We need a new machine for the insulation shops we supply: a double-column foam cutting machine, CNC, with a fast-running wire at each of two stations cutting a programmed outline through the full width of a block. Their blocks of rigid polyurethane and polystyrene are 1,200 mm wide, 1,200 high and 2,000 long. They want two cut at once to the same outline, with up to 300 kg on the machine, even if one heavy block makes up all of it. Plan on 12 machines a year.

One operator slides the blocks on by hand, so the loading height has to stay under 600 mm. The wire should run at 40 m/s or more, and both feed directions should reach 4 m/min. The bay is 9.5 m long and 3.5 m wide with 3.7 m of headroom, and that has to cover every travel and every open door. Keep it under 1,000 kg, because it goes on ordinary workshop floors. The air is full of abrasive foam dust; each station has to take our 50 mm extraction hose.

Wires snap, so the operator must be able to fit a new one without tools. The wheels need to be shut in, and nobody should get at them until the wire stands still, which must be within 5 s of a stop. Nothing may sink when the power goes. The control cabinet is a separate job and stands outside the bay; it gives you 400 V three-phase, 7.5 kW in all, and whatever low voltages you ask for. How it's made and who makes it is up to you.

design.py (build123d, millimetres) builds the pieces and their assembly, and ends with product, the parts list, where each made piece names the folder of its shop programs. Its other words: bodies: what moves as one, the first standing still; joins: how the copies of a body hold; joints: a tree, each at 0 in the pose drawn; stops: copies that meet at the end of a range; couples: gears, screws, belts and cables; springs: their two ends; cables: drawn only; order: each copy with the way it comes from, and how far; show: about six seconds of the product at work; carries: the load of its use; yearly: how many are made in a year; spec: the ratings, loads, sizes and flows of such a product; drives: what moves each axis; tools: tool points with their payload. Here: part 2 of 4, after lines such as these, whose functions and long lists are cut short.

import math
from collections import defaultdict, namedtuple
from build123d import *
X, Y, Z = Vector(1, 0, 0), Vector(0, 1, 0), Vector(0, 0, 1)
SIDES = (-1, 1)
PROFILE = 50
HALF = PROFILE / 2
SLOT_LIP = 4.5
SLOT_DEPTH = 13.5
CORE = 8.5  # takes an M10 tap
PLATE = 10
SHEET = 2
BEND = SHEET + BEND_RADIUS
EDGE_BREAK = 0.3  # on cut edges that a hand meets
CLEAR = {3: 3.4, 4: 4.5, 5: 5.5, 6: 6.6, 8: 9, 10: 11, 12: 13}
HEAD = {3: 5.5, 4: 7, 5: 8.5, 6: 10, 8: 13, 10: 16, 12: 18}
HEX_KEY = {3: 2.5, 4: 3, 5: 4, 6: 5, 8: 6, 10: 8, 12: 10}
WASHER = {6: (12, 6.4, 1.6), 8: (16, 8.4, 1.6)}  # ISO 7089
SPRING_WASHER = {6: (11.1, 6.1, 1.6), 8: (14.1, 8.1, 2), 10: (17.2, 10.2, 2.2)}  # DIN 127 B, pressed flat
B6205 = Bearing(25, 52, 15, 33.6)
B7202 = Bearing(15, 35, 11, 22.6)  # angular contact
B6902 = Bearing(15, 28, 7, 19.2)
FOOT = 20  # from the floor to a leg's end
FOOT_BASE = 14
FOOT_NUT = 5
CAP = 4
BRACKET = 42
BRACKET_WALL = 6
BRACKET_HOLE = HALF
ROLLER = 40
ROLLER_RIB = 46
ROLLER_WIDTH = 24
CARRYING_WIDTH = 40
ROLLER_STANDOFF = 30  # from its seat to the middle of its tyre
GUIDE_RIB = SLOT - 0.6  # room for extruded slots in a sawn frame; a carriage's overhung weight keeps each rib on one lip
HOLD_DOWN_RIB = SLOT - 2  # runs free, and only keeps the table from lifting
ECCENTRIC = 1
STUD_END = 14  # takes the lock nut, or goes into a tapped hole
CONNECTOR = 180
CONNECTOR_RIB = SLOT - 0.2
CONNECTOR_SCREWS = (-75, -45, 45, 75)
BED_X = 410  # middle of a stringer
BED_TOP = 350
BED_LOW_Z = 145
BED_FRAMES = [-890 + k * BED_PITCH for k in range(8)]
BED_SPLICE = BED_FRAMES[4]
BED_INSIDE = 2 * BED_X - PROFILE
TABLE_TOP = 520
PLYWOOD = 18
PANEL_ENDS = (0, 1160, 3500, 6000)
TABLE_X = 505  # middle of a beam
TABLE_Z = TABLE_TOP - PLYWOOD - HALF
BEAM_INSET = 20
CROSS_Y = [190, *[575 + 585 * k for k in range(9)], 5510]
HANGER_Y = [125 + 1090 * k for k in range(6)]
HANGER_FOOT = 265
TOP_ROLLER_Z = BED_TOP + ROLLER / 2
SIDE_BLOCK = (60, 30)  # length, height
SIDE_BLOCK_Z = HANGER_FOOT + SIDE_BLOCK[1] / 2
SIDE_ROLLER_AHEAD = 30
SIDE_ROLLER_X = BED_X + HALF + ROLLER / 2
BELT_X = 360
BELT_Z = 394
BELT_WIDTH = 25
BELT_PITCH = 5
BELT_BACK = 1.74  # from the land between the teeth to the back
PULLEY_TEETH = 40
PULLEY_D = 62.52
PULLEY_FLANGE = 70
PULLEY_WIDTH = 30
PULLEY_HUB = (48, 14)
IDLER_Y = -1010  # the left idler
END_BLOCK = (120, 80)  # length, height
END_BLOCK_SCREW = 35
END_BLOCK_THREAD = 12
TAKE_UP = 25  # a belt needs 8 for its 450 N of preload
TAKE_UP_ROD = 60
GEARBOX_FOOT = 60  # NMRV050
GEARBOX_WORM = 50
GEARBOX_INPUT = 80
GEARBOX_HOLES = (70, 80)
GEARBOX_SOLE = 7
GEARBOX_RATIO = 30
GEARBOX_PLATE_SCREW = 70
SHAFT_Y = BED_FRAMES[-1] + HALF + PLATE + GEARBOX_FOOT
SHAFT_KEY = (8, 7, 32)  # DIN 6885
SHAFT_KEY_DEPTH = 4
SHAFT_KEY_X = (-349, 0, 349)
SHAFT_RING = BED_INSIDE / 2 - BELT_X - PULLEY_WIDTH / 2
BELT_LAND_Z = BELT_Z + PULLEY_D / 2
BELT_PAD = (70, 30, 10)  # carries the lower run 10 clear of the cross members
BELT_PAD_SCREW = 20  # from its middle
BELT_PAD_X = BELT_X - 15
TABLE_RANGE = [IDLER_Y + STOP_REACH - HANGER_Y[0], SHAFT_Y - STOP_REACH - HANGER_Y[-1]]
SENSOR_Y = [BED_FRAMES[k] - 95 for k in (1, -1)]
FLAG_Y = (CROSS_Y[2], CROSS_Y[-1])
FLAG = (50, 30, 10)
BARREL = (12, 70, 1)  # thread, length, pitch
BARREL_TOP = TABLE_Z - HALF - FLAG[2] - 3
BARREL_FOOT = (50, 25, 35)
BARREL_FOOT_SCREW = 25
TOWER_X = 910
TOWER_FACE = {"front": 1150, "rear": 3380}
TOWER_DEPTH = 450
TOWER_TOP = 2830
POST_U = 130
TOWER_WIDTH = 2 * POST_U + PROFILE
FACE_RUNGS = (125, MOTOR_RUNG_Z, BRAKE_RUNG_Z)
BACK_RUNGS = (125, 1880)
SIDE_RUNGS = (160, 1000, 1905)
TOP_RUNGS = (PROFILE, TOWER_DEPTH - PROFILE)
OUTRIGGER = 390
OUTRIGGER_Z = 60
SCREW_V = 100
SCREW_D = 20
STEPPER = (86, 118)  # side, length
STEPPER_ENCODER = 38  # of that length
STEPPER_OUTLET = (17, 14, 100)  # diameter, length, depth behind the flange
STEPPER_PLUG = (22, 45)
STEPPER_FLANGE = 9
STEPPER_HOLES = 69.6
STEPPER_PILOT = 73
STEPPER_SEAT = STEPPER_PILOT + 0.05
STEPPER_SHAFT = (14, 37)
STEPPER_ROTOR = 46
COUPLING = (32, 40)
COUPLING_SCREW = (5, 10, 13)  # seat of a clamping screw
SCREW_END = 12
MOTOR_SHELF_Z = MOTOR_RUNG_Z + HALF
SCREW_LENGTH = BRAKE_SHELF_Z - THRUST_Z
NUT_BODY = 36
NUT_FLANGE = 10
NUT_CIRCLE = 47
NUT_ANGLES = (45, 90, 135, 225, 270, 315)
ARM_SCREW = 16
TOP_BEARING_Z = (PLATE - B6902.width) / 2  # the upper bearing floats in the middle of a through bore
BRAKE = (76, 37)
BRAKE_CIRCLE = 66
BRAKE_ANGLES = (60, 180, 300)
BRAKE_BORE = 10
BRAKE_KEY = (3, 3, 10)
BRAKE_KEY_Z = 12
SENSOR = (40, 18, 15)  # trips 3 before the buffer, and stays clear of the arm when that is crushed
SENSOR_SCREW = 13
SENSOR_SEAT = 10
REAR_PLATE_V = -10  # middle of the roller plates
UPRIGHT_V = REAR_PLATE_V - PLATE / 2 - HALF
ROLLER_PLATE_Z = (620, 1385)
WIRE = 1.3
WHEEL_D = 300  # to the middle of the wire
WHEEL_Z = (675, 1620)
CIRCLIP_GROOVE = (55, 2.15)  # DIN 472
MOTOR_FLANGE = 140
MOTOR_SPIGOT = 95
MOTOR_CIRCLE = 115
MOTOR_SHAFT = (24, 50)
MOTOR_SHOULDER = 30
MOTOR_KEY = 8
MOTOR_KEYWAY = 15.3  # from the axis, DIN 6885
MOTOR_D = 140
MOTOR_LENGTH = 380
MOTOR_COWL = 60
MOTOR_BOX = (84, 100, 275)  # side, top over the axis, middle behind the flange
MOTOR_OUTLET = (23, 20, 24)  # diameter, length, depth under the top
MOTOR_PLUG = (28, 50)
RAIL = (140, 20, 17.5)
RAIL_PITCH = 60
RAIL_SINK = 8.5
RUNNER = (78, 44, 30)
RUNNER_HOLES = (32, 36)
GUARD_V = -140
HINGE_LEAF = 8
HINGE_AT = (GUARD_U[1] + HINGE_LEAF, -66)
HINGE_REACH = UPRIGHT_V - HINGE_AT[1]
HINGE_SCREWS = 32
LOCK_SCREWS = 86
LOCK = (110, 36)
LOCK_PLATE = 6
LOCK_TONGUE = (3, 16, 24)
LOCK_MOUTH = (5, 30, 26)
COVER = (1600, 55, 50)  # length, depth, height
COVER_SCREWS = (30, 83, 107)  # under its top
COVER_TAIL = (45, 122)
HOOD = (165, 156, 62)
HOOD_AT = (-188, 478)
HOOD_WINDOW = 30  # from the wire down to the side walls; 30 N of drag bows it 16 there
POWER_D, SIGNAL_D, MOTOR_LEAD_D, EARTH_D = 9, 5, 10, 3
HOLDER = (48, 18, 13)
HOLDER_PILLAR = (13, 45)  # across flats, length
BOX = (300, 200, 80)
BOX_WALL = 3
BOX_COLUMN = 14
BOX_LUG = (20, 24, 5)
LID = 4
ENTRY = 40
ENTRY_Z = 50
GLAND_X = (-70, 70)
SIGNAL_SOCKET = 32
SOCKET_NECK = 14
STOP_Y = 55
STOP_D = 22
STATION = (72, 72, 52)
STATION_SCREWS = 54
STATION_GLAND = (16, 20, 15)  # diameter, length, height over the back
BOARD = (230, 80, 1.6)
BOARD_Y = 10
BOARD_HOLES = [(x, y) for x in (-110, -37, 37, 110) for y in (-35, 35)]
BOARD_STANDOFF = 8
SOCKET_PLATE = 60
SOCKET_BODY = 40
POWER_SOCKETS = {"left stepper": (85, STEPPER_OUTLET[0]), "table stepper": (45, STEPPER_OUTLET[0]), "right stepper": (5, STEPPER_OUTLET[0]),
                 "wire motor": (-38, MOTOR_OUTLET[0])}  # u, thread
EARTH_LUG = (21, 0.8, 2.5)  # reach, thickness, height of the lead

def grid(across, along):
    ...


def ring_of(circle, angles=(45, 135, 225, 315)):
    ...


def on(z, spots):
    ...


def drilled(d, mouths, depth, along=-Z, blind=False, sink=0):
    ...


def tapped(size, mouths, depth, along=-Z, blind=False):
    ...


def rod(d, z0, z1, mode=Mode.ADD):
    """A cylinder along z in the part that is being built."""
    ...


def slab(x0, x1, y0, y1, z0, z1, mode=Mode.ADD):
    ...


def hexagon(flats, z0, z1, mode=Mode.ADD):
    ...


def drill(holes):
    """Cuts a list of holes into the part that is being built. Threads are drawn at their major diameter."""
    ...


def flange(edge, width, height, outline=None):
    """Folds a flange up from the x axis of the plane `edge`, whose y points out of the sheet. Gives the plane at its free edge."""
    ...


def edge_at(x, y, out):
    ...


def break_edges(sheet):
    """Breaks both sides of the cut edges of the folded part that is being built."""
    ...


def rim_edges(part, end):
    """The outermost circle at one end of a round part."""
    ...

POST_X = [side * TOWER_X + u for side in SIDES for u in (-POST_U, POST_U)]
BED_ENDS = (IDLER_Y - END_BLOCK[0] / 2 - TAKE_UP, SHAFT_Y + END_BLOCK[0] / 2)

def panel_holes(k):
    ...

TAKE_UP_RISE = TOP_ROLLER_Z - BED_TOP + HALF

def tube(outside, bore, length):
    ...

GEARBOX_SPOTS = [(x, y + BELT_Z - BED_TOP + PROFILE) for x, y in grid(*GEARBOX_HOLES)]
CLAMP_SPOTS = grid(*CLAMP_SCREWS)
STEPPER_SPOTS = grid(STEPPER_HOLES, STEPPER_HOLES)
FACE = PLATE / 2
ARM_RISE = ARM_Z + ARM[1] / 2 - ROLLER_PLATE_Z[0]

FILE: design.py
def make_wire_cover():
    """A channel over the returning wire; z is down, and y toward the uprights."""
    length, depth, height = COVER
    end = [(length / 2, COVER_TAIL[1]), (length / 2 - COVER_TAIL[0], COVER_TAIL[1]), (length / 2 - COVER_TAIL[0], height)]
    with BuildPart() as cover:
        Box(length, depth - 2 * BEND, SHEET, align=(Align.CENTER, Align.CENTER, Align.MIN))
        flange(edge_at(0, depth / 2 - BEND, Y), length, height, end + [(-x, z) for x, z in end[::-1]])
        flange(edge_at(0, BEND - depth / 2, -Y), length, height)
        break_edges(cover)
        drill(drilled(CLEAR[8], [(x, depth / 2, z) for x in POST_X[1:3] for z in COVER_SCREWS], SHEET, -Y))
        drill(drilled(16, [(x, -depth / 2, COVER_SCREWS[0]) for x in POST_X[1:3]], SHEET, Y))
    return cover.part


def make_dust_hood():
    """Swings with the left door. The wire passes over its low side walls and under its roof."""
    width, height, depth = HOOD
    sill, foot = WHEEL_Z[0] - WHEEL_D / 2 - HOOD_WINDOW - HOOD_AT[1], BEND - height / 2
    with BuildPart() as hood:
        Box(width - 2 * BEND, height - 2 * BEND, SHEET, align=(Align.CENTER, Align.CENTER, Align.MIN))
        for k in SIDES:
            flange(edge_at(k * (width / 2 - BEND), (sill + foot) / 2, X * k), sill - foot, depth)
            flange(edge_at(0, k * (height / 2 - BEND), Y * k), width - 2 * BEND, depth)
    return hood.part


def make_socket_plate():
    with BuildPart() as plate:
        with BuildSketch():
            RectangleRounded(TOWER_WIDTH, SOCKET_PLATE, 4)
            with GridLocations(2 * POST_U, 1, 2, 1):
                Circle(CLEAR[8] / 2, mode=Mode.SUBTRACT)
            for u, size in POWER_SOCKETS.values():
                with Locations((u, 0)):
                    Circle((size + 0.3) / 2, mode=Mode.SUBTRACT)  # M17 and M23 bulkhead sockets
        extrude(amount=SHEET / 2, both=True)
        chamfer([edge for face in plate.faces().filter_by(Plane.XY) for edge in face.outer_wire().edges()], EDGE_BREAK)
    return plate.part


def make_sensor_board():
    with BuildPart() as board:
        with BuildSketch():
            Rectangle(*BOARD[:2])
            with Locations(BOARD_HOLES):
                Circle(1.6, mode=Mode.SUBTRACT)
        extrude(amount=BOARD[2])
    return board.part


# ---------------------------------------------------------------- standard parts

def cap_screw(size, length):
    with BuildPart() as screw:
        rod(size, -length, 0)
        rod(HEAD[size], 0, size)
        hexagon(HEX_KEY[size], 0.45 * size, size, Mode.SUBTRACT)
    return screw.part


def low_head_screw(size, length, head, height):
    with BuildPart() as screw:
        rod(size, -length, 0)
        rod(head, 0, height)
        chamfer(rim_edges(screw, -1), 0.6 * height)
        hexagon(0.6 * size, 0.4 * height, height, Mode.SUBTRACT)
    return screw.part


def countersunk_screw(size, length):
    with BuildPart() as screw:
        rod(size, -length, 0)
        Cone(size / 2, 1.12 * size, 0.62 * size, align=(Align.CENTER, Align.CENTER, Align.MAX))
        hexagon(size / 2 + 1, -0.44 * size, 0, Mode.SUBTRACT)
    return screw.part


def set_screw(size, length):
    with BuildPart() as screw:
        rod(size, -length, 0)
        hexagon(size / 2, -size / 2, 0, Mode.SUBTRACT)
    return screw.part


def hex_nut(size, flats, height):
    with BuildPart() as nut:
        hexagon(flats, 0, height)
        Hole(size / 2)
    return nut.part


def spring_washer(size):
    outside, bore, thickness = SPRING_WASHER[size]
    with BuildPart() as washer:
        rod(outside, 0, thickness)
        Hole(bore / 2)
        slab(0, outside, -0.2, 0.2, 0, thickness, Mode.SUBTRACT)
    return washer.part


def lock_nut(size, flats, height, overall):
    with BuildPart() as nut:
        hexagon(flats, 0, height)
        rod(0.88 * flats, 0, overall)
        Hole(size / 2)
    return nut.part


def make_friction_screw():
    """Its nylon tip ends on z = 0."""
    with BuildPart() as screw:
        rod(3, 0, 1.6)
        rod(6, 1.6, 10)
        hexagon(3, 6.5, 10, Mode.SUBTRACT)
    return screw.part


def hammer_nut(size):
    """Drawn turned and tight. Its shoulders lie on z = 0, and the slot runs along x."""
    length, width, thick, bevel, neck = 19.5, 9.8, 6, 2.5, 2.5
    with BuildPart() as nut:
        with BuildSketch(Plane.YZ):
            Polygon((-length / 2, 0), (-length / 2, bevel - thick), (bevel - length / 2, -thick), (length / 2 - bevel, -thick), (length / 2, bevel - thick), (length / 2, 0), align=None)
        extrude(amount=width / 2, both=True)
        for across, amount, mode in ((length, -thick, Mode.INTERSECT), (width, neck, Mode.ADD)):
            with BuildSketch() as plan:
                Rectangle(width, across)
                fillet([v for v in plan.vertices() if v.X * v.Y > 0], 0.45 * width)
            extrude(amount=amount, mode=mode)
        Hole(size / 2)
    return nut.part


def parallel_key(width, height, length):
    with BuildPart() as key:
        with BuildSketch():
            SlotOverall(length, width)
        extrude(amount=height)
    return key.part


def inner_ring(bearing):
    return tube(bearing.shoulder, bearing.bore, bearing.width)


def outer_ring(bearing):
    return tube(bearing.outside, bearing.shoulder + 0.1, bearing.width)


def make_circlip():
    with BuildPart() as clip:
        with BuildSketch():
            Circle(CIRCLIP_GROOVE[0] / 2)
            with Locations((1, 0)):
                Circle(CIRCLIP_GROOVE[0] / 2 - 3.7, mode=Mode.SUBTRACT)
            Rectangle(40, 14, align=(Align.MIN, Align.CENTER), mode=Mode.SUBTRACT)
            with Locations(ring_of(46, (-27, 27))):
                Circle(3.4)
                Circle(1.25, mode=Mode.SUBTRACT)
        extrude(amount=2)
    return clip.part


def make_bearing_lock_nut():
    with BuildPart() as nut:
        rod(21, 0, 2)
        hexagon(22, 2, 11)
        Hole(B7202.bore / 2)
    return nut.part


def make_earth_lug():
    reach, thickness, height = EARTH_LUG
    with BuildPart() as lug:
        rod(12, 0, thickness)
        slab(-2.2, 2.2, 0, 12, 0, thickness)
        with Locations((0, reach - 5, height)):
            Cylinder(2.3, 10, rotation=(90, 0, 0))
        Hole(3.2)
    return lug.part


def threaded_rod(size, z0, z1):
    with BuildPart() as stud:
        rod(size, z0, z1)
    return stud.part


def make_stringer_connector():
    """Lies in a slot across a butt joint, with its shoulders on z = 0."""
    with BuildPart() as bar:
        Box(CONNECTOR, 19.5, 6, align=(Align.CENTER, Align.CENTER, Align.MAX))
        Box(CONNECTOR, CONNECTOR_RIB, 3.5, align=(Align.CENTER, Align.CENTER, Align.MIN))
        drill(tapped(8, [(x, 0, 3.5) for x in CONNECTOR_SCREWS], 9.5))
    return bar.part


# ---------------------------------------------------------------- bought units

def make_corner_bracket():
    """Its faces lie on x = 0 and z = 0."""
    with BuildPart() as bracket:
        with BuildSketch(Plane.XZ):
            Polygon((0, 0), (BRACKET, 0), (BRACKET, BRACKET_WALL), (BRACKET_WALL, BRACKET), (0, BRACKET), align=None)
        extrude(amount=BRACKET / 2, both=True)
        slab(BRACKET_WALL, BRACKET, 4 - BRACKET / 2, BRACKET / 2 - 4, BRACKET_WALL, BRACKET, Mode.SUBTRACT)
        drill(drilled(CLEAR[8], [(BRACKET_HOLE, 0, 0)], BRACKET_WALL, Z) + drilled(CLEAR[8], [(0, 0, BRACKET_HOLE)], BRACKET_WALL, X))
    return bracket.part


def make_end_cap():
    with BuildPart() as cap:
        with BuildSketch():
            RectangleRounded(PROFILE, PROFILE, 3)
        extrude(amount=CAP)
        chamfer(cap.edges().group_by(Axis.Z)[-1], 1)
        rod(CORE + 0.1, -10, 0)
    return cap.part


def make_levelling_foot():
    with BuildPart() as foot:
        rod(40, -FOOT_BASE, -FOOT_BASE / 2)
        chamfer(rim_edges(foot, -1), 2)
        hexagon(17, -FOOT_BASE / 2, 0)
        rod(10, 0, 30)
    return foot.part


def rubber_stop(d, height, size, stud):
    with BuildPart() as stop:
        Cone(d / 2, 0.42 * d, height, align=(Align.CENTER, Align.CENTER, Align.MIN))
        rod(size, -stud, 0)
    return stop.part


def roller_stud(width, grip, throw):
    """Its journal stands off its shank by the throw, along x."""
    top = ROLLER_STANDOFF + width / 2
    with BuildPart() as stud:
        rod(10, -grip - STUD_END, 0)
        hexagon(19, 0, top - width - 0.1)
        with Locations((throw, 0, top)):
            rod(10, -top, 0)
            rod(18, -5.9, 0)
            hexagon(8, -5, 0, Mode.SUBTRACT)
    return stud.part


def roller_tyre(width, rib=0):
    """The tyre with its ball bearings; a rib runs in a profile's slot."""
    with BuildPart() as roller:
        with Locations((0, 0, ROLLER_STANDOFF)):
            if rib:
                Cylinder(ROLLER_RIB / 2, rib)
                chamfer(roller.edges().filter_by(GeomType.CIRCLE), 1)
            Cylinder(ROLLER / 2, width)
        with Locations((0, 0, ROLLER_STANDOFF + width / 2)):
            CounterBoreHole(5.05, 9.5, 6)
    return roller.part


def make_guide_roller():
    return roller_tyre(ROLLER_WIDTH, GUIDE_RIB)


def make_roller_stud():
    return roller_stud(ROLLER_WIDTH, PLATE, ECCENTRIC)


def make_side_roller():
    return roller_tyre(ROLLER_WIDTH, HOLD_DOWN_RIB)


def make_side_stud():
    return roller_stud(ROLLER_WIDTH, SIDE_BLOCK[1], ECCENTRIC)


def make_carrying_roller():
    return roller_tyre(CARRYING_WIDTH)


def make_carrying_stud():
    return roller_stud(CARRYING_WIDTH, 0, 0)


def pulley_rim():
    """Teeth and flanges of an HTD 5M pulley, about z = 0."""
    with BuildSketch() as teeth:
        Circle(PULLEY_D / 2)
        with PolarLocations(PULLEY_D / 2, PULLEY_TEETH):
            SlotOverall(4.3, 3.1, mode=Mode.SUBTRACT)
    extrude(teeth.sketch, PULLEY_WIDTH / 2 - 1.5, both=True)
    for k in SIDES:
        rod(PULLEY_FLANGE, k * PULLEY_WIDTH / 2, k * (PULLEY_WIDTH / 2 - 1.5))


PULLEY_SET_Z = -(PULLEY_WIDTH + PULLEY_HUB[1]) / 2
KEY_TOP = B6205.bore / 2 - SHAFT_KEY_DEPTH + SHAFT_KEY[1]


def make_drive_pulley():
    with BuildPart() as pulley:
        pulley_rim()
        rod(PULLEY_HUB[0], -PULLEY_WIDTH / 2 - PULLEY_HUB[1], 0)
        Hole(B6205.bore / 2)
        slab(0, KEY_TOP + 0.3, -SHAFT_KEY[0] / 2, SHAFT_KEY[0] / 2, -PULLEY_WIDTH, PULLEY_WIDTH, Mode.SUBTRACT)
        drill(tapped(6, [(0, 0, PULLEY_SET_Z)], PULLEY_HUB[0] / 2 + 1, X))
    return pulley.part


def make_idler_pulley():
    with BuildPart() as pulley:
        pulley_rim()
        Hole(16)
    return pulley.part


def make_idler_sleeve():
    with BuildPart() as sleeve:
        Cylinder(15.95, PULLEY_WIDTH)
        rod(22, 0, PULLEY_WIDTH / 2 + SHAFT_RING)
        Hole(6.1)
    return sleeve.part


def make_table_belt():
    # Its two ends meet in the belt jaw. The teeth are left off
    with BuildPart() as belt:
        with BuildSketch():
            SlotCenterToCenter(SHAFT_Y - IDLER_Y, PULLEY_D + 2 * BELT_BACK)
            SlotCenterToCenter(SHAFT_Y - IDLER_Y, PULLEY_D, mode=Mode.SUBTRACT)
        extrude(amount=BELT_WIDTH / 2, both=True)
    return belt.part


def make_gearbox_housing():
    """The output runs along z, the foot faces -x and the motor flange -y."""
    inlet = Plane((GEARBOX_WORM, -GEARBOX_INPUT, 0), X, Y)
    with BuildPart() as housing:
        slab(-GEARBOX_FOOT, GEARBOX_WORM + 34, -GEARBOX_FOOT, GEARBOX_FOOT, -42.5, 42.5)
        fillet(housing.edges().filter_by(Axis.Z), 10)
        rod(70, -45, 45)
        with Locations(inlet):
            rod(60, 0, 30)
            slab(-STEPPER[0] / 2, STEPPER[0] / 2, -STEPPER[0] / 2, STEPPER[0] / 2, 0, 12)
            rod(STEPPER_SEAT, 0, 3, Mode.SUBTRACT)
            rod(21, 0, 6, Mode.SUBTRACT)
            rod(25.2, 5.9, 130, Mode.SUBTRACT)
        Hole(20.1)
        rod(75.4, -12.1, 12.1, Mode.SUBTRACT)
        drill(tapped(6, [inlet.from_local_coords(spot) for spot in STEPPER_SPOTS], 12, Y))
        with Locations([(GEARBOX_SOLE - GEARBOX_FOOT, y, z) for z, y in grid(80, 90)]):  # room for the nuts behind the foot
            Box(26, 38, 38, align=(Align.MIN, Align.CENTER, Align.CENTER), mode=Mode.SUBTRACT)
        drill(drilled(8.5, [(-GEARBOX_FOOT, y, z) for z, y in grid(*GEARBOX_HOLES)], GEARBOX_SOLE, X))
    return housing.part


def make_gearbox_wheel():
    with BuildPart() as wheel:
        rod(40, -46, 46)
        rod(74.6, -12, 12)
        Hole(B6205.bore / 2)
        slab(0, KEY_TOP + 0.3, -SHAFT_KEY[0] / 2, SHAFT_KEY[0] / 2, -46, 46, Mode.SUBTRACT)
    return wheel.part


def make_gearbox_worm():
    with BuildPart() as worm:
        rod(25, 6, 129.9)
        rod(STEPPER_SHAFT[0], 0, STEPPER_SHAFT[1] + 2, Mode.SUBTRACT)
        slab(0, 9.3, -2.5, 2.5, 0, STEPPER_SHAFT[1] + 2, Mode.SUBTRACT)
    return worm.part


def make_stepper_body():
    side, length = STEPPER
    with BuildPart() as body:
        Box(side, side, length, align=(Align.CENTER, Align.CENTER, Align.MAX))
        chamfer(body.edges().filter_by(Axis.Z), 6)
        with BuildSketch(Plane.XY.offset(-STEPPER_FLANGE)):  # room for the screws
            with PolarLocations(STEPPER_HOLES / math.sqrt(2) + 10, 4, 45):
                SlotCenterToCenter(20, 14)
        extrude(amount=-length, mode=Mode.SUBTRACT)
        rod(STEPPER_PILOT, 0, 2)
        with Locations(Plane((side / 2, 0, -STEPPER_OUTLET[2]), z_dir=X)):
            rod(STEPPER_OUTLET[0], 0, STEPPER_OUTLET[1])  # M17 socket on the encoder's cap
        rod(STEPPER_SHAFT[0] + 0.1, -length + 10, 2, Mode.SUBTRACT)
        rod(STEPPER_ROTOR + 0.4, STEPPER_ENCODER + 10 - length, -30, Mode.SUBTRACT)
        drill(drilled(6.5, on(0, STEPPER_SPOTS), STEPPER_FLANGE))
    return body.part


def make_stepper_shaft():
    d, length = STEPPER_SHAFT
    with BuildPart() as shaft:
        rod(d, 10.1 - STEPPER[1], length)
        rod(STEPPER_ROTOR, STEPPER_ENCODER + 10.1 - STEPPER[1], -30.1)
        chamfer(rim_edges(shaft, -1), 0.8)
        slab(d / 2 - 3, d, -2.5, 2.5, length - 25, length, Mode.SUBTRACT)
    return shaft.part


def make_coupling():
    (d, length), (x, y, z) = COUPLING, COUPLING_SCREW
    with BuildPart() as coupling:
        Cylinder(d / 2, length)
        Cylinder(d / 2, 6, mode=Mode.SUBTRACT)
        Cylinder(d / 2 - 2, 6)  # two flexing disc packs
        Cylinder(d / 2, 3)  # and the ring between them
        rod(STEPPER_SHAFT[0], -length / 2, 0, Mode.SUBTRACT)
        rod(SCREW_END, 0, length / 2, Mode.SUBTRACT)
        for k in SIDES:
            slab(-0.75, 0.75, 0, d / 2, k * 3, k * length / 2, Mode.SUBTRACT)
            drill(drilled(7.4, [(x, y, k * z)], d / 2, X) + drilled(4.3, [(x, y, k * z)], x, -X) + tapped(4, [(0, y, k * z)], d / 2, -X))
    return coupling.part


JOURNAL = (36, 60)  # ends of the lock nut's thread and of the drive end, below the shoulder


def make_ball_screw():
    top = SCREW_LENGTH + PLATE
    with BuildPart() as screw:
        rod(SCREW_D, 0, SCREW_LENGTH)
        rod(SCREW_D - 2, 0, SCREW_LENGTH + TOP_BEARING_Z)
        rod(B7202.bore, -JOURNAL[0], 0)
        rod(B6902.bore + 0.01, 0, top)
        rod(SCREW_END, -JOURNAL[1], 0)
        rod(BRAKE_BORE, top, top + 21)
        chamfer([rim_edges(screw, 0), rim_edges(screw, -1)], 0.5)
        with BuildSketch(Plane((BRAKE_BORE / 2 - 1.8, 0, top + BRAKE_KEY_Z), Z, X)):
            SlotOverall(BRAKE_KEY[2], BRAKE_KEY[0])
        extrude(amount=BRAKE_KEY[1], mode=Mode.SUBTRACT)
    return screw.part


def make_ball_nut():
    with BuildPart() as nut:
        with BuildSketch():
            Circle(29)
            Rectangle(44, 58, mode=Mode.INTERSECT)
        extrude(amount=-NUT_FLANGE)
        rod(NUT_BODY - 0.02, 0, 41)
        chamfer(rim_edges(nut, -1), 0.8)
        Hole(SCREW_D / 2)
        drill(drilled(CLEAR[6], on(0, ring_of(NUT_CIRCLE, NUT_ANGLES)), NUT_FLANGE))
    return nut.part


def make_brake_body():
    with BuildPart() as brake:
        rod(BRAKE[0], 0, BRAKE[1])
        chamfer(rim_edges(brake, -1), 1)
        rod(58, 4.9, 10.6, Mode.SUBTRACT)
        Hole(9.5)
        drill(drilled(4.3, on(BRAKE[1], ring_of(BRAKE_CIRCLE, BRAKE_ANGLES)), BRAKE[1]))
    return brake.part


def make_brake_disc():
    with BuildPart() as disc:
        rod(57, 5, 10.5)
        rod(18, 5, 19)
        Hole(BRAKE_BORE / 2)
        slab(0, BRAKE_BORE / 2 + 1.4, -BRAKE_KEY[0] / 2, BRAKE_KEY[0] / 2, 0, 20, Mode.SUBTRACT)
    return disc.part


def make_motor_housing():
    side, top, middle = MOTOR_BOX
    with BuildPart() as housing:
        with BuildSketch(Plane.XY.offset(-42)):
            Circle(0.44 * MOTOR_D)
            with PolarLocations(0.45 * MOTOR_D, 36):
                Rectangle(0.1 * MOTOR_D, 2.8)  # cooling fins
        extrude(amount=42 + MOTOR_COWL - MOTOR_LENGTH)
        rod(0.96 * MOTOR_D, -60, -42)
        rod(MOTOR_FLANGE, -42, 0)
        rod(MOTOR_SPIGOT, 0, 3)
        with Locations((0, 0, -middle)):
            slab(0.34 * MOTOR_D, top, -side / 2, side / 2, -side / 2, side / 2)  # terminal box
            slab(top - 8, top, -side / 2 - 2, side / 2 + 2, -side / 2 - 2, side / 2 + 2)
            with Locations((top - MOTOR_OUTLET[2], 0, 0)):
                Cylinder(MOTOR_OUTLET[0] / 2, side + 2 * MOTOR_OUTLET[1], rotation=(90, 0, 0))  # M23 socket to one side, gland to the other
        drill(tapped(8, on(0, ring_of(MOTOR_CIRCLE)), 16))
        Hole(MOTOR_SHAFT[0] / 2 + 0.1)
        rod(MOTOR_SHOULDER + 0.2, -30.1, 0, Mode.SUBTRACT)
        rod(MOTOR_SPIGOT - 20, -2, 3, Mode.SUBTRACT)
    return housing.part


def cable_plug(size, outlet):
    d, length = size
    with BuildPart() as plug:
        rod(d, 4, length - 10)
        hexagon(d - 6, length - 10, length)
        rod(outlet[0], 0, outlet[1], Mode.SUBTRACT)
    return plug.part


def make_motor_plug():
    return cable_plug(MOTOR_PLUG, MOTOR_OUTLET)


def make_stepper_plug():
    return cable_plug(STEPPER_PLUG, STEPPER_OUTLET)


def make_motor_cowl():
    with BuildPart() as cowl:
        rod(MOTOR_D, -MOTOR_LENGTH, MOTOR_COWL - MOTOR_LENGTH)
        fillet(rim_edges(cowl, 0), 8)
        rod(MOTOR_D - 9, 3 - MOTOR_LENGTH, 0, Mode.SUBTRACT)
        with BuildSketch(Plane.XY.offset(-MOTOR_LENGTH)):  # air grille
            for r in (52, 42, 32, 22):
                Circle(r + 3)
                Circle(r - 3, mode=Mode.SUBTRACT)
            with PolarLocations(0, 3):
                Rectangle(MOTOR_D, 6, mode=Mode.SUBTRACT)
        extrude(amount=4, mode=Mode.SUBTRACT)
    return cowl.part


def make_motor_shaft():
    d, length = MOTOR_SHAFT
    with BuildPart() as shaft:
        rod(d, 16 - MOTOR_LENGTH, length)
        rod(MOTOR_SHOULDER, -30, 0)
        chamfer(rim_edges(shaft, -1), 1)
        slab(0, MOTOR_KEYWAY - 0.3, -MOTOR_KEY / 2, MOTOR_KEY / 2, 5, length - 5)  # key
        drill(tapped(8, [(0, 0, length)], 19))
        with Locations((0, 0, MOTOR_COWL / 2 - MOTOR_LENGTH)):  # fan
            Cylinder(16, 25)
            with PolarLocations(34, 7):
                Box(44, 3, 25)
    return shaft.part


def make_cutting_wire():
    with BuildPart() as wire:
        with BuildSketch(mode=Mode.PRIVATE) as loop:
            RectangleRounded(2 * TOWER_X + WHEEL_D, WHEEL_Z[1] - WHEEL_Z[0] + WHEEL_D, WHEEL_D / 2)
        path = loop.sketch.wire()
        with BuildSketch(Plane(path @ 0, z_dir=path % 0)):
            Circle(WIRE / 2)
        sweep(path=path)
    return wire.part


def rail_section(play):
    """Section of a size 20 profile rail, across x."""
    wide, waist, high = RAIL[1] / 2 + play, 7.3 + play, RAIL[2]
    half = [(wide, 0), (wide, 8 + play), (waist, 10 + play), (waist, 12 - play), (wide, 14 - play), (wide, high + play)]
    with BuildSketch(Plane.YZ) as section:
        Polygon(*half, *[(-y, z) for y, z in half[::-1]], align=None)
    return section.sketch


def make_tension_rail():
    with BuildPart() as rail:
        extrude(rail_section(0), RAIL[0] / 2, both=True)
        with Locations((0, 0, RAIL[2])), GridLocations(RAIL_PITCH, 1, 3, 1):
            CounterBoreHole(3, 4.75, RAIL_SINK)
    return rail.part


def make_tension_runner():
    length, width, height = RUNNER
    with BuildPart() as runner:
        slab(-25, 25, -width / 2, width / 2, 4.6, height)
        slab(-length / 2, length / 2, 0.5 - width / 2, width / 2 - 0.5, 4.6, height - 1)  # end caps with wipers
        extrude(rail_section(0.05), length, both=True, mode=Mode.SUBTRACT)
        drill(tapped(5, on(height, grid(*RUNNER_HOLES[::-1])), 6))
    return runner.part


def make_block_sensor():
    with BuildPart() as sensor:
        Box(*SENSOR, align=(Align.CENTER, Align.CENTER, Align.MIN))
        with Locations([(k * SENSOR_SCREW, 0, SENSOR[2]) for k in SIDES]):
            CounterBoreHole(CLEAR[3] / 2, 3.25, SENSOR[2] - SENSOR_SEAT)
    return sensor.part


def make_table_sensor():
    with BuildPart() as sensor:
        rod(BARREL[0], -BARREL[1], -5)
        rod(BARREL[0] - 1.5, -5, 0)
    return sensor.part


def make_guard_lock():
    """A spring shoots the bolt inside it through the tongue; only current draws it back."""
    top = UPRIGHT_V - HALF - GUARD_V - SHEET - LOCK_PLATE
    with BuildPart() as lock:
        with BuildSketch():
            RectangleRounded(*LOCK, 5)
        extrude(amount=PLATE)
        slab(-30, 30, -LOCK[1] / 2, LOCK[1] / 2, 0, top)
        with Locations((0, 0, top)):
            Box(*LOCK_MOUTH, align=(Align.CENTER, Align.CENTER, Align.MAX), mode=Mode.SUBTRACT)
        drill(drilled(CLEAR[8], [(k * LOCK_SCREWS / 2, 0, PLATE) for k in SIDES], PLATE))
    return lock.part


def make_lock_plate():
    thickness, width, length = LOCK_TONGUE
    with BuildPart() as plate:
        Box(*LOCK, LOCK_PLATE, align=(Align.CENTER, Align.CENTER, Align.MIN))
        Box(thickness, width, LOCK_PLATE + length, align=(Align.CENTER, Align.CENTER, Align.MIN))
        chamfer(plate.edges().group_by(Axis.Z)[-1], 1)
        with Locations((0, 0, LOCK_PLATE + length - width / 2)):
            Box(thickness, width / 2, width / 2, mode=Mode.SUBTRACT)  # eye for the bolt
        drill(drilled(CLEAR[6], [(k * LOCK_SCREWS / 2, 0, LOCK_PLATE) for k in SIDES], LOCK_PLATE))
    return plate.part


HINGE_SEAT = TOWER_WIDTH / 2 - HINGE_AT[0]


def make_hinge_base():
    """The pin runs along z; x is outward and y toward the tower."""
    with BuildPart() as leaf:
        slab(HINGE_SEAT, HINGE_SEAT + PLATE, 8, HINGE_REACH + 14, -28, 28)
        for k in SIDES:
            slab(-7, 0, 0, 12, k * 14, k * 28)
            rod(14, k * 14, k * 28)
        rod(6, -28, 28)
        drill(drilled(CLEAR[8], [(HINGE_SEAT, HINGE_REACH, k * HINGE_SCREWS / 2) for k in SIDES], PLATE, X))
    return leaf.part


def make_hinge_leaf():
    with BuildPart() as leaf:
        slab(-HINGE_LEAF, 0, -HINGE_REACH - 12, -8, -28, 28)
        slab(-7, 0, -8, 0, -13.9, 13.9)
        rod(14, -13.9, 13.9)
        Hole(3.05)
        drill(tapped(6, [(0, -HINGE_REACH, k * HINGE_SCREWS / 2) for k in SIDES], HINGE_LEAF, -X))
    return leaf.part


BOARD_SPOTS = [(x, y + BOARD_Y) for x, y in BOARD_HOLES]
BOX_SPOTS = grid(2 * POST_U, BOX[1] + BOX_LUG[1])
STATION_SPOTS = [(k * STATION_SCREWS / 2, 0) for k in SIDES]
GLAND_WAYS = ring_of(18, range(0, 360, 60))


def lid_spots(size):
    return grid(size[0] - BOX_COLUMN, size[1] - BOX_COLUMN)


def enclosure(size):
    """A moulded box with a threaded insert in each corner, in the part that is being built."""
    with BuildSketch() as outside:
        RectangleRounded(*size[:2], 5)
    extrude(outside.sketch, size[2])
    with BuildSketch(Plane.XY.offset(BOX_WALL)) as room:
        Rectangle(size[0] - 2 * BOX_WALL, size[1] - 2 * BOX_WALL)
        with Locations(lid_spots(size)):
            RectangleRounded(BOX_COLUMN, BOX_COLUMN, BOX_WALL, mode=Mode.SUBTRACT)
    extrude(room.sketch, size[2], mode=Mode.SUBTRACT)
    drill(tapped(4, on(size[2], lid_spots(size)), 10))


def enclosure_lid(size, holes=()):
    # Its foamed-in gasket is drawn as part of it, pressed flat
    with BuildPart() as lid:
        with BuildSketch():
            RectangleRounded(*size[:2], 5)
        extrude(amount=LID)
        drill([*drilled(CLEAR[4], on(LID, lid_spots(size)), LID), *holes])
    return lid.part


def make_terminal_box():
    with BuildPart() as box:
        enclosure(BOX)
        with Locations(BOX_SPOTS):
            Box(*BOX_LUG, align=(Align.CENTER, Align.CENTER, Align.MIN))
        with Locations(BOARD_SPOTS):
            rod(7, 0, BOARD_STANDOFF)
        drill(drilled(CLEAR[6], on(BOX_LUG[2], BOX_SPOTS), BOX_LUG[2]) + tapped(3, on(BOARD_STANDOFF, BOARD_SPOTS), 6))
        for d, places in ((ENTRY, GLAND_X), (SIGNAL_SOCKET, [0])):
            drill(drilled(d + 0.3, [(x, -BOX[1] / 2, ENTRY_Z) for x in places], BOX_WALL, Y))  # M40 and M32 entries
        for k in SIDES:
            drill(drilled(STOP_D + 0.3, [(k * BOX[0] / 2, STOP_Y, ENTRY_Z)], BOX_WALL, X * -k))  # IEC 60947 panel holes
    return box.part


def make_box_lid():
    return enclosure_lid(BOX)


def make_stop_station():
    d, length, height = STATION_GLAND
    with BuildPart() as box:
        enclosure(STATION)
        with Locations(Plane((0, STATION[1] / 2, height), z_dir=Y)):
            rod(d, 0, length)
            rod(SIGNAL_D, -BOX_WALL, length, Mode.SUBTRACT)
        drill(drilled(CLEAR[4], on(BOX_WALL, STATION_SPOTS), BOX_WALL))
    return box.part


def make_station_lid():
    return enclosure_lid(STATION, drilled(STOP_D + 0.3, [(0, 0, LID)], LID))


def make_blanking_plug():
    with BuildPart() as plug:
        rod(29.5, 0, 3)
        rod(STOP_D, -10, 0)
    return plug.part


def make_signal_gland():
    """Drawn tight, with its rubber insert closed on the cables."""
    with BuildPart() as gland:
        rod(ENTRY, -10, 0)
        hexagon(46, 0, 6)
        rod(44, 6, 30)
        chamfer(rim_edges(gland, -1), 5)
        drill(drilled(SIGNAL_D, on(30, GLAND_WAYS), 40))
    return gland.part


def make_cable_holder():
    """A strap round a flat bundle that runs along y."""
    length, width, height = HOLDER
    with BuildPart() as holder:
        with BuildSketch(Plane.XZ), Locations((0, height / 2)):
            RectangleRounded(length, height, 3)
            RectangleRounded(length - 2.6, height - 2.6, 1.7, mode=Mode.SUBTRACT)
        extrude(amount=width / 2, both=True)
        rod(6, -10, 0)
    return holder.part


def make_holder_pillar():
    flats, length = HOLDER_PILLAR
    with BuildPart() as pillar:
        hexagon(flats, 0, length)
        rod(6, -10, 0)
        rod(6, length - 12, length, Mode.SUBTRACT)
    return pillar.part


def socket_face(d, top, poles):
    """The keyed mouth of a round connector, in the part that is being built."""
    rod(d, top - 10, top, Mode.SUBTRACT)
    slab(0.42 * d, d / 2 + 0.5, -1, 1, top - 10, top)
    with Locations((0, 0, top - 10)), PolarLocations(0.32 * d, poles):
        Hole(0.4 * d / poles, 6)


def make_panel_socket():
    with BuildPart() as socket:
        rod(SIGNAL_SOCKET, -SOCKET_NECK, 28)
        hexagon(SIGNAL_SOCKET + 6, 0, 5)
        socket_face(SIGNAL_SOCKET - 6, 28, 16)
    return socket.part


def bulkhead_socket(size, poles):
    """The end of a ready-made lead; its nose goes through a plate from behind."""
    with BuildPart() as socket:
        rod(size + 3, -SOCKET_BODY, 0)
        hexagon(size + 5, -5, 0)
        rod(size, 0, 20)
        socket_face(size - 3, 20, poles)
    return socket.part


def make_motor_socket():
    return bulkhead_socket(MOTOR_OUTLET[0], 6)


def make_stepper_socket():
    return bulkhead_socket(STEPPER_OUTLET[0], 12)


def make_stop_button():
    with BuildPart() as button:
        rod(40, 20, 39)
        fillet(rim_edges(button, -1), 9)
        rod(18, 0, 20)
        rod(29.5, 0, 11)
        rod(STOP_D, -14, 0)
    return button.part


def make_stop_contacts():
    with BuildPart() as block:
        rod(30, 0, 14)
        slab(-20, 20, -15, 15, 14, 44)
        rod(STOP_D, 0, 14, Mode.SUBTRACT)
    return block.part


# ---------------------------------------------------------------- layout, in the order of assembly
# Studs, rods and set screws, and the screws of lifts and carriages that have no spring washer, are set with threadlocker.

PLACES, BODIES = defaultdict(list), defaultdict(list)

JOINS, JOINTS, STOPS, COUPLES, DRIVES, SPRINGS, TOOLS = [], [], [], [], [], [], []


def at(point, axis=Z, across=None):
    """A place whose z lies along axis, and whose x along across."""
    return Location(Plane(origin=point, x_dir=across, z_dir=axis))


def upright_at(point, axis):
    """A place with y up, whose z lies along a level axis."""
    return at(point, axis, Z.cross(axis))


def listed(vector):
    return [round(value, 3) + 0.0 for value in Vector(vector)]


def new_copy(piece, place, body):
    PLACES[piece].append(place)
    name = f"{piece}-{len(PLACES[piece])}"
    BODIES[body].append(name)
    return name


def joint(name, kind, parent, point, axis, **more):
    JOINTS.append({"name": name, "type": kind, "on": parent, "moves": name, "at": listed(point), "axis": listed(axis), **more})


class Stage:
    """The machine, or a group that is built aside: its copies and the steps that put them in."""

    def __init__(self, name, body):
        self.name, self.body, self.steps = name, body, []

    def put(self, piece, places, way=None, travel=80, body=None):
        """Copies of one piece, each from along its own z unless a way is given."""
        names, by_way = [], defaultdict(list)
        for place in places:
            names.append(new_copy(piece, place, body or self.body))
            by_way[tuple(listed(way or Plane(place).z_dir))].append(names[-1])
        self.steps += [{"put": copies, "from": list(direction), "travel": travel} for direction, copies in by_way.items()]
        return names

    def one(self, piece, place, way=None, travel=80, body=None):
        return self.put(piece, [place], way, travel, body)[0]

    def unit(self, parts, way, travel=80):
        """The parts of one bought unit, as (piece, place, body)."""
        names = [new_copy(*part) for part in parts]
        self.steps.append({"put": names, "from": listed(way), "travel": travel})
        return names

    def lay(self, piece, place, how, body=None):
        name = new_copy(piece, place, body or self.body)
        self.steps.append({"put": [name], "in_place": how})
        return name

    def take(self, group, *moves):
        self.steps += [{"group": group.name, "steps": group.steps}, {"put": ["@" + group.name], "path": [listed(move) for move in moves]}]

    def screws(self, size, length, seats, body=None):
        return self.put(f"Screw M{size}x{length}", seats, travel=length + 25, body=body)

    def locked(self, size, length, seats, body=None):
        """Screws on spring washers."""
        self.put(f"Spring washer M{size}", seats, body=body)
        self.screws(size, length, [seat * Pos(0, 0, SPRING_WASHER[size][2]) for seat in seats], body)

    def washers(self, size, seats, body=None):
        """Gives the seats on top of them."""
        self.put(f"Washer M{size}", seats, body=body)
        return [seat * Pos(0, 0, WASHER[size][2]) for seat in seats]

    def clinch(self, piece, sheet, places, way):
        JOINS.extend([name, sheet, "press"] for name in self.put(piece, places, way, 30))

    def feet(self, spots):
        for spot in spots:
            foot = Stage(f"foot {len(PLACES['Levelling foot']) + 1}", self.body)
            foot.one("Levelling foot", at(Vector(spot) + Z * FOOT_BASE))
            foot.one("Thin nut M10", at(Vector(spot) + Z * (FOOT - FOOT_NUT)))
            self.take(foot, Z * -60)

    def through(self, size, length, spots, body=None):
        """Screws across a profile, given as (point on its axis, side of the head)."""
        return self.screws(size, length, [at(Vector(point) + side * (HALF - SLOT_DEPTH), side) for point, side in spots], body)

    def nuts(self, size, faces, body=None):
        """Hammer nuts under places on a profile's face whose x runs along the slot."""
        for face in faces:
            name = new_copy(f"Hammer nut M{size}", face * Pos(0, 0, -SLOT_LIP), body or self.body)
            axis = listed(Plane(face).z_dir)
            self.steps.append({"put": [name], "turn": {"at": listed(face.position), "axis": axis, "angle": 90}, "from": axis, "travel": 15})

    def fasten(self, faces, grip, length, body=None):
        return self.screws(8, length, [face * Pos(0, 0, grip) for face in faces], body)

    def brackets(self, corners, crossing=None):
        """Corner brackets, given as (corner, level leg, upright leg). `crossing` is the way of a slot that runs across the upright leg."""
        faces = [at(Vector(p) + a * BRACKET_HOLE, b, slot) for p, first, second in corners for a, b, slot in ((first, second, first), (second, first, crossing or second))]
        self.nuts(8, faces)
        for p, first, second in corners:
            self.one("Corner bracket", at(p, second, first), first, 50)
        self.fasten(faces, BRACKET_WALL, 16)

    def holders(self, seats):
        """Cable holders, given as (point on a profile's face, its normal, way of the slot, way of the cables)."""
        self.nuts(6, [at(point, normal, slot) for point, normal, slot, _ in seats])
        self.put("Cable holder", [at(point, normal, cables.cross(normal)) for point, normal, _, cables in seats])

    def caps(self, profiles, ends):
        JOINS.extend([cap, bar, "press"] for cap, bar in zip(self.put("End cap", ends, travel=15), profiles))

    def bearing(self, size, place, inner, outer, way, travel=80):
        return self.unit([(f"Inner ring {size}", place, inner), (f"Outer ring {size}", place, outer)], way, travel)

    def rollers(self, tyre, stud, places, throw=0):
        return [self.unit([(tyre, place * Pos(throw, 0, 0), self.body), (stud, place, self.body)], Plane(place).z_dir, 50)[0] for place in places]

    def eccentric_rollers(self, tyre, stud, places, grip):
        """Each is turned in its plain hole to take up the play, and clamped by its nut. They stand at mid-throw, with x along the track."""
        self.rollers(tyre, stud, places, ECCENTRIC)
        self.put("Lock nut M10", [place * at((0, 0, -grip), -Z, X) for place in places], travel=20)

    def through_wall(self, piece, nut, places, wall):
        self.put(piece, places, travel=30)
        self.put(nut, [place * at((0, 0, -wall), -Z, X) for place in places], travel=20)

    def sensor(self, place, length, body=None):
        self.one("Block sensor", place, body=body)
        self.screws(3, length, [place * Pos(k * SENSOR_SCREW, 0, SENSOR_SEAT) for k in SIDES], body)


class Tower:
    """Turns a tower's own (u, v, z) into the machine's frame. The four towers are mirror images of each other."""

    def __init__(self, portal, side):
        self.portal, self.side, self.name = portal, side, f"{portal} {side}"
        self.out = X if side == "right" else -X
        self.back = Y if portal == "front" else -Y
        self.lift = f"{portal} lift"

    def point(self, u, v, z):
        return self.out * (TOWER_X + u) + Y * TOWER_FACE[self.portal] + self.back * v + Z * z

    def plate(self, v, z):
        return at(self.point(0, v, z), self.out.cross(Z), self.out)

    def facing(self, u, v, z):
        """A place that looks out of the tower's face, with x up."""
        return at(self.point(u, v, z), -self.back, Z)

    def on_screw(self, z):
        return at(self.point(0, SCREW_V, z), Z, self.back)


TOWERS = [Tower(portal, side) for portal in TOWER_FACE for side in ("left", "right")]
PORTALS = [TOWERS[:2], TOWERS[2:]]


def build_bed():
    bed, top = Stage("bed", "frame"), BED_TOP - HALF
    legs = [(side, y) for y in BED_FRAMES for side in SIDES]
    bed.put("Leg", [at((side * BED_X, y, FOOT), Z, X * side) for side, y in legs])
    bed.feet([(side * BED_X, y) for side, y in legs])
    bed.put("Lower cross member", [at((-BED_INSIDE / 2, y, BED_LOW_Z), X, Z) for y in BED_FRAMES], Y)
    bed.through(10, 60, [((side * BED_X, y, BED_LOW_Z), X * side) for side, y in legs])
    bed.put("Lower stringer", [at((side * BED_X, y + HALF, BED_LOW_Z), Y, Z) for side, y in legs[:-2]], Z, 200)
    bed.put("Upper cross member", [at((-BED_INSIDE / 2, y, top), X, Y * SIDES[k % 2]) for k, y in enumerate(BED_FRAMES)], Z)
    bed.brackets([((side * BED_INSIDE / 2, y, top - HALF), X * -side, -Z) for side, y in legs])
    bed.put("Centre member", [at((0, y + HALF, top), Y, Z) for y in BED_FRAMES[::2]], Z)
    bed.through(10, 60, [((0, y, top), Y * SIDES[k % 2]) for k, y in enumerate(BED_FRAMES)])
    bed.put("Near stringer", [at((side * BED_X, BED_ENDS[0], top), Y, Z) for side in SIDES], Z)
    splices = [at((side * BED_INSIDE / 2, BED_SPLICE, top), X * -side, Y) for side in SIDES]
    bed.put("Stringer connector", [splice * Pos(0, 0, -SLOT_LIP) for splice in splices], Y, CONNECTOR)
    far = bed.put("Far stringer", [at((side * BED_X, BED_SPLICE, top), Y, Z) for side in SIDES], Y, CONNECTOR)
    bed.caps(far, [at((side * BED_X, BED_ENDS[1], top), Y, Z) for side in SIDES])
    bed.put("Set screw M8x12", [splice * Pos(y, 0, 12 - SLOT_DEPTH) for splice in splices for y in CONNECTOR_SCREWS], travel=20)
    for z in (BED_LOW_Z, top):
        for way, some in ((1, legs[:-2]), (-1, legs[2:])):
            bed.brackets([((side * BED_X, y + way * HALF, z - HALF), Y * way, -Z) for side, y in some])
    pads = [at((side * BELT_PAD_X, y, BED_TOP), Z, X * side) for y in BED_FRAMES[2::2] for side in SIDES]
    bed.nuts(8, [pad * Pos(-BELT_PAD_SCREW, 0, 0) for pad in pads])
    bed.put("Belt pad", pads)
    bed.put("Countersunk screw M8x20", [pad * Pos(-BELT_PAD_SCREW, 0, BELT_PAD[2]) for pad in pads])
    feet = [at((0, y, BED_TOP), Z, -Y) for y in SENSOR_Y]
    faces = [foot * Pos(BARREL_FOOT_SCREW, 0, 0) for foot in feet]
    bed.nuts(8, faces)
    bed.put("Sensor foot", feet)
    bed.fasten(faces, BARREL_FOOT[2], 45)
    bed.put("Table sensor", [at((0, y, BARREL_TOP)) for y in SENSOR_Y])
    bed.put("Sensor nut", [foot * Pos(0, 0, BARREL_FOOT[2]) for foot in feet])
    return bed


def build_table():
    table = Stage("table frame", "table")
    beams = [table.one(f"{name} table beam", at((side * TABLE_X, BEAM_INSET, TABLE_Z), Y, Z), Z) for name, side in (("Left", -1), ("Right", 1))]
    crosses = [at((HALF - TABLE_X, y, TABLE_Z), X, Z) for y in CROSS_Y]
    table.one("Clamp cross member", crosses[0], Z)
    table.put("Table cross member", crosses[1:], Z)
    table.through(10, 60, [((side * TABLE_X, y, TABLE_Z), X * side) for y in CROSS_Y for side in SIDES])
    hangers = [(side, y) for y in HANGER_Y for side in SIDES]
    table.put("Hanger", [at((side * TABLE_X, y, HANGER_FOOT), Z, X * side) for side, y in hangers], -Z)
    table.through(10, 60, [((side * TABLE_X, y, TABLE_Z), Z) for side, y in hangers])
    for piece, z in (("Side roller block", SIDE_BLOCK_Z), ("Roller spacer", TOP_ROLLER_Z)):
        table.put(piece, [at((side * (TABLE_X - HALF), y, z), X * -side, Y) for side, y in hangers])
        table.through(10, 60, [((side * TABLE_X, y, z), X * side) for side, y in hangers])
        if z == SIDE_BLOCK_Z:
            seats = [at((side * SIDE_ROLLER_X, y + SIDE_ROLLER_AHEAD, z + SIDE_BLOCK[1] / 2), Z, Y) for side, y in hangers]
            table.eccentric_rollers("Side roller", "Side stud", seats, SIDE_BLOCK[1])  # set where the bed is widest
    rollers = table.rollers("Carrying roller", "Carrying stud", [at((side * (BED_X + ROLLER_STANDOFF), y, TOP_ROLLER_Z), X * -side, Z) for side, y in hangers])
    table.caps(beams * 2, [at((side * TABLE_X, y, TABLE_Z), way, Z) for y, way in ((BEAM_INSET, -Y), (PANEL_ENDS[-1] - BEAM_INSET, Y)) for side in SIDES])
    table.put("Belt clamp", [at((side * BELT_X, CROSS_Y[0], BELT_LAND_Z + BELT_BACK), Z, X) for side in SIDES], -Z)
    table.through(10, 60, [((side * BELT_X, CROSS_Y[0], TABLE_Z), Z) for side in SIDES])
    faces = [at((0, y, TABLE_Z - HALF), -Z, X) for y in FLAG_Y]
    table.nuts(8, faces)
    table.put("Sensor flag", [face * Rot(0, 0, 90) for face in faces])
    table.put("Countersunk screw M8x20", [face * Pos(0, 0, FLAG[2]) for face in faces])
    joint("table", "slide", "frame", (0, PANEL_ENDS[-1] / 2, BED_TOP), Y, range=TABLE_RANGE)
    return table, rollers


def build_stepper(stage, place, rotor, outlet, key=False):
    motor, case = Stage(f"{rotor} motor", "frame"), at(place.position, Z, outlet)
    plug = case * at((STEPPER[0] / 2, 0, -STEPPER_OUTLET[2]), X)
    body, _, shaft = motor.unit([("Stepper body", case, "frame"), ("Stepper plug", plug, "frame"), ("Stepper shaft", place, rotor)], Z)
    if key:
        motor.one("Key 5x5x20", place * at((STEPPER_SHAFT[0] / 2 - 3, 0, STEPPER_SHAFT[1] - 15), X, Z), body=rotor)
    stage.take(motor, Z * -60)
    return [body, shaft]


def build_table_drive(machine, rollers):
    drive, shaft = Stage("table drive", "frame"), "table shaft"
    centre = Vector(0, SHAFT_Y, BELT_Z)
    keys = [at(centre + Vector(x, 0, B6205.bore / 2 - SHAFT_KEY_DEPTH), Z, X) for x in SHAFT_KEY_X]
    inlet = at(centre + Y * GEARBOX_WORM - Z * GEARBOX_INPUT, Z, Y)
    cross_shaft = drive.one("Cross shaft", at(centre, Z, X), body=shaft)
    drive.one("Key 8x7x32", keys[1], body=shaft)
    _, wheel, worm = drive.unit([("Gearbox housing", at(centre, X, Y), "frame"), ("Gearbox wheel", at(centre, X, Z), shaft), ("Gearbox worm", inlet, "table rotor")], X, 480)
    drive.put("Key 8x7x32", keys[::2], body=shaft)
    hubs = [at(centre + X * side * BELT_X, X * side, Z) for side in SIDES]
    pulleys = drive.put("Drive pulley", hubs, body=shaft)
    drive.put("Set screw M6x8", [hub * at((KEY_TOP + 8, 0, PULLEY_SET_Z), X) for hub in hubs], body=shaft)
    drive.put("Shaft ring", [hub * Pos(0, 0, PULLEY_WIDTH / 2) for hub in hubs], body=shaft)
    for side in SIDES:
        inner, _ = drive.bearing(6205, at(centre + X * side * BED_INSIDE / 2, X * side), shaft, "frame", X * side)
        JOINS.append([inner, cross_shaft, "press"])  # a tight push fit on the h6 bar, with retaining compound
        drive.one("Bearing block", upright_at(centre + X * side * BED_X, X * -side), X * side)
    plate = upright_at((0, SHAFT_Y - GEARBOX_FOOT, BED_TOP - PROFILE), -Y)
    drive.one("Gearbox plate", plate)
    for x, y in GEARBOX_SPOTS:
        drive.one("Lock nut M8", plate * at((x, y, -GEARBOX_SOLE), -Z, X), X * math.copysign(1, x))
    drive.put("Countersunk screw M8x30", [plate * Pos(x, y, PLATE) for x, y in GEARBOX_SPOTS])
    motor = build_stepper(drive, inlet, "table rotor", X, key=True)
    drive.screws(6, 20, [inlet * at(spot, -Z) for spot in on(-STEPPER_FLANGE, STEPPER_SPOTS)])

    behind = [at((k * GEARBOX_PLATE_SCREW, BED_FRAMES[-1] + HALF, BED_TOP - HALF), Y, X) for k in SIDES]
    below = [at((side * BED_X, y + k * END_BLOCK_SCREW, BED_TOP), Z, Y) for y in (IDLER_Y, SHAFT_Y) for side in SIDES for k in SIDES]
    machine.nuts(8, behind + below)
    machine.take(drive, Y * 300)
    machine.fasten(behind, PLATE, 20)
    machine.put("Idler block", [upright_at((side * BED_X, IDLER_Y, BELT_Z), X * -side) for side in SIDES], Z)
    machine.fasten(below, END_BLOCK[1], 90)  # the idler blocks' screws are pulled tight only once the belts are drawn up
    ends = [upright_at((side * BED_X, BED_ENDS[0], BED_TOP - HALF), -Y) for side in SIDES]
    machine.put("Draw rod", [end * Pos(0, TAKE_UP_RISE, TAKE_UP_ROD - TAKE_UP - END_BLOCK_THREAD + 2) for end in ends])
    machine.put("Draw plate", ends)
    machine.screws(10, 25, [end * Pos(0, 0, PLATE) for end in ends])
    machine.put("Lock nut M6", machine.washers(6, [end * Pos(0, TAKE_UP_RISE, PLATE) for end in ends]))
    for y, way, end, roller in ((IDLER_Y, Y, 0, rollers[0]), (SHAFT_Y, -Y, 1, rollers[-2])):
        buffers = machine.put("Buffer", [at(Vector(side * BED_X, y, TOP_ROLLER_Z) + way * END_BLOCK[0] / 2, way) for side in SIDES])
        STOPS.append({"joint": "table", "at": TABLE_RANGE[end], "between": [roller, buffers[0]]})

    joint(shaft, "hinge", "frame", centre, -X)
    joint("table rotor", "hinge", "frame", inlet.position, Z)
    for side, name, pulley in zip(SIDES, ("left belt idler", "right belt idler"), pulleys):
        place = at((side * BELT_X, IDLER_Y, BELT_Z), X * side, Z)
        idler, _ = machine.unit([("Idler pulley", place, name), ("Idler sleeve", place, "frame")], X * -side)
        machine.screws(12, 60, [place * at((0, 0, -PULLEY_WIDTH / 2), -Z)])
        belt = machine.lay("Table belt", at((side * BELT_X, (IDLER_Y + SHAFT_Y) / 2, BELT_Z), X, Y), "threaded")
        grip = at((side * BELT_X, CROSS_Y[0], BELT_LAND_Z), Z, X)
        jaw = machine.one("Belt jaw", grip, X * -side, body="table")
        machine.screws(6, 20, [grip * at(spot, -Z) for spot in on(-PLATE, CLAMP_SPOTS)], "table")
        joint(name, "hinge", "frame", place.position, -X)
        if side < 0:
            COUPLES.append({"follows": shaft, "drive": "table", "ratio": 360 / (BELT_PITCH * PULLEY_TEETH), "between": [pulley, jaw], "belt": belt})
        COUPLES.append({"follows": name, "drive": shaft, "between": [idler, pulley], "belt": belt})
    COUPLES.append({"follows": "table rotor", "drive": shaft, "ratio": GEARBOX_RATIO, "between": [worm, wheel], "unit": True})
    # Rated is what the two belts carry; the motor stalls at the peak. Ramps of 0.2 m/s2 keep the belts' stretch under 0.5 with a full load.
    DRIVES.append({"joint": "table", "by": motor, "rated": 900, "peak": 1500, "speed": 83})


def build_panels(machine):
    panels = []
    for k, piece in enumerate(("Near panel", "Middle panel", "Far panel")):
        place = Pos(0, PANEL_ENDS[k], TABLE_TOP - PLYWOOD)
        heads = [place * at(hole.at, Z, Y) for hole in panel_holes(k)]
        machine.nuts(6, [head * Pos(0, 0, -PLYWOOD) for head in heads], "table")
        panels.append(machine.one(piece, place, body="table"))
        machine.put("Countersunk screw M6x30", heads, body="table")
    TOOLS.append({"on": panels[1], "at": [0, sum(PANEL_ENDS[1:3]) / 2, TABLE_TOP], "payload_kg": 300})


def cross_rungs(stage, t, spots):
    for v, z in spots:
        stage.one("Cross rung", at(t.point(HALF - POST_U, v, z), t.out, Z), -t.back)
    stage.through(10, 60, [(t.point(k * POST_U, v, z), t.out * k) for v, z in spots for k in SIDES])


def build_tower(t):
    """It is built lying flat, with its carriage, and then stood up."""
    tower, rows = Stage(f"{t.name} tower", "frame"), ((TOWER_DEPTH - HALF, 1, "back post"), (HALF, -1, "face post"))
    for v, way, kind in rows:
        for k in SIDES:
            mirrored = Z.cross(t.out * k).dot(t.back * way) < 0
            tower.one(("mirrored " * mirrored + kind).capitalize(), at(t.point(k * POST_U, v, FOOT), Z, t.out * k))
        if kind == "back post":
            tower.holders([(t.point(k * POST_U, v - HALF, upper_lane(t, 2)), -t.back, Z, X) for k in SIDES])
    tower.feet([t.point(k * POST_U, v, 0) for v, _, _ in rows for k in SIDES])
    tower.put("Side rung", [at(t.point(k * POST_U, PROFILE, z), t.back, Z) for k in SIDES for z in SIDE_RUNGS], X)
    tower.through(10, 60, [(t.point(k * POST_U, v, z), t.back * way) for v, way, _ in rows for k in SIDES for z in SIDE_RUNGS])
    outriggers = tower.put("Outrigger", [t.facing(k * POST_U, 0, OUTRIGGER_Z) for k in SIDES])
    tower.through(10, 60, [(t.point(k * POST_U, HALF, OUTRIGGER_Z), t.back) for k in SIDES])
    tower.caps(outriggers, [t.facing(k * POST_U, -OUTRIGGER, OUTRIGGER_Z) for k in SIDES])
    soles = [at(t.point(k * POST_U, 100 - OUTRIGGER, OUTRIGGER_Z - HALF), -Z, Y) for k in SIDES]
    tower.nuts(8, soles)
    tower.put("Rubber foot", soles)
    cross_rungs(tower, t, [(HALF, z) for z in FACE_RUNGS[:2]] + [(TOWER_DEPTH - HALF, z) for z in BACK_RUNGS])
    tower.brackets([(t.point(k * (POST_U - HALF), HALF, MOTOR_SHELF_Z), t.out * -k, Z) for k in SIDES])  # against the twist from the screw's thrust
    build_lift(tower, t)
    tower.take(build_carriage(t), Z * (TOWER_TOP - HOOD_AT[1] + HOOD[1]))
    tower.screws(8, 25, [t.facing(k * ARM_SCREW, REAR_PLATE_V - FACE, ROLLER_PLATE_Z[0] + ARM_RISE) for k in SIDES], t.lift)
    for k in SIDES:
        along = Z.cross(t.out * k)
        tower.one("Top rail", at(t.point(k * POST_U, TOWER_DEPTH / 2, TOWER_TOP - HALF) - along * TOWER_DEPTH / 2, along, Z), Z)
    tower.through(10, 60, [(t.point(k * POST_U, v, TOWER_TOP - HALF), Z) for v, _, _ in rows for k in SIDES])
    cross_rungs(tower, t, [(v, TOWER_TOP - HALF) for v in TOP_RUNGS])
    tower.brackets([(t.point(k * POST_U, v - way * HALF, TOWER_TOP - PROFILE), t.back * -way, -Z) for v, way, _ in rows for k in SIDES])
    tower.brackets([(t.point(k * POST_U, TOWER_DEPTH - PROFILE, SIDE_RUNGS[1] - HALF), -t.back, -Z) for k in SIDES])
    return tower
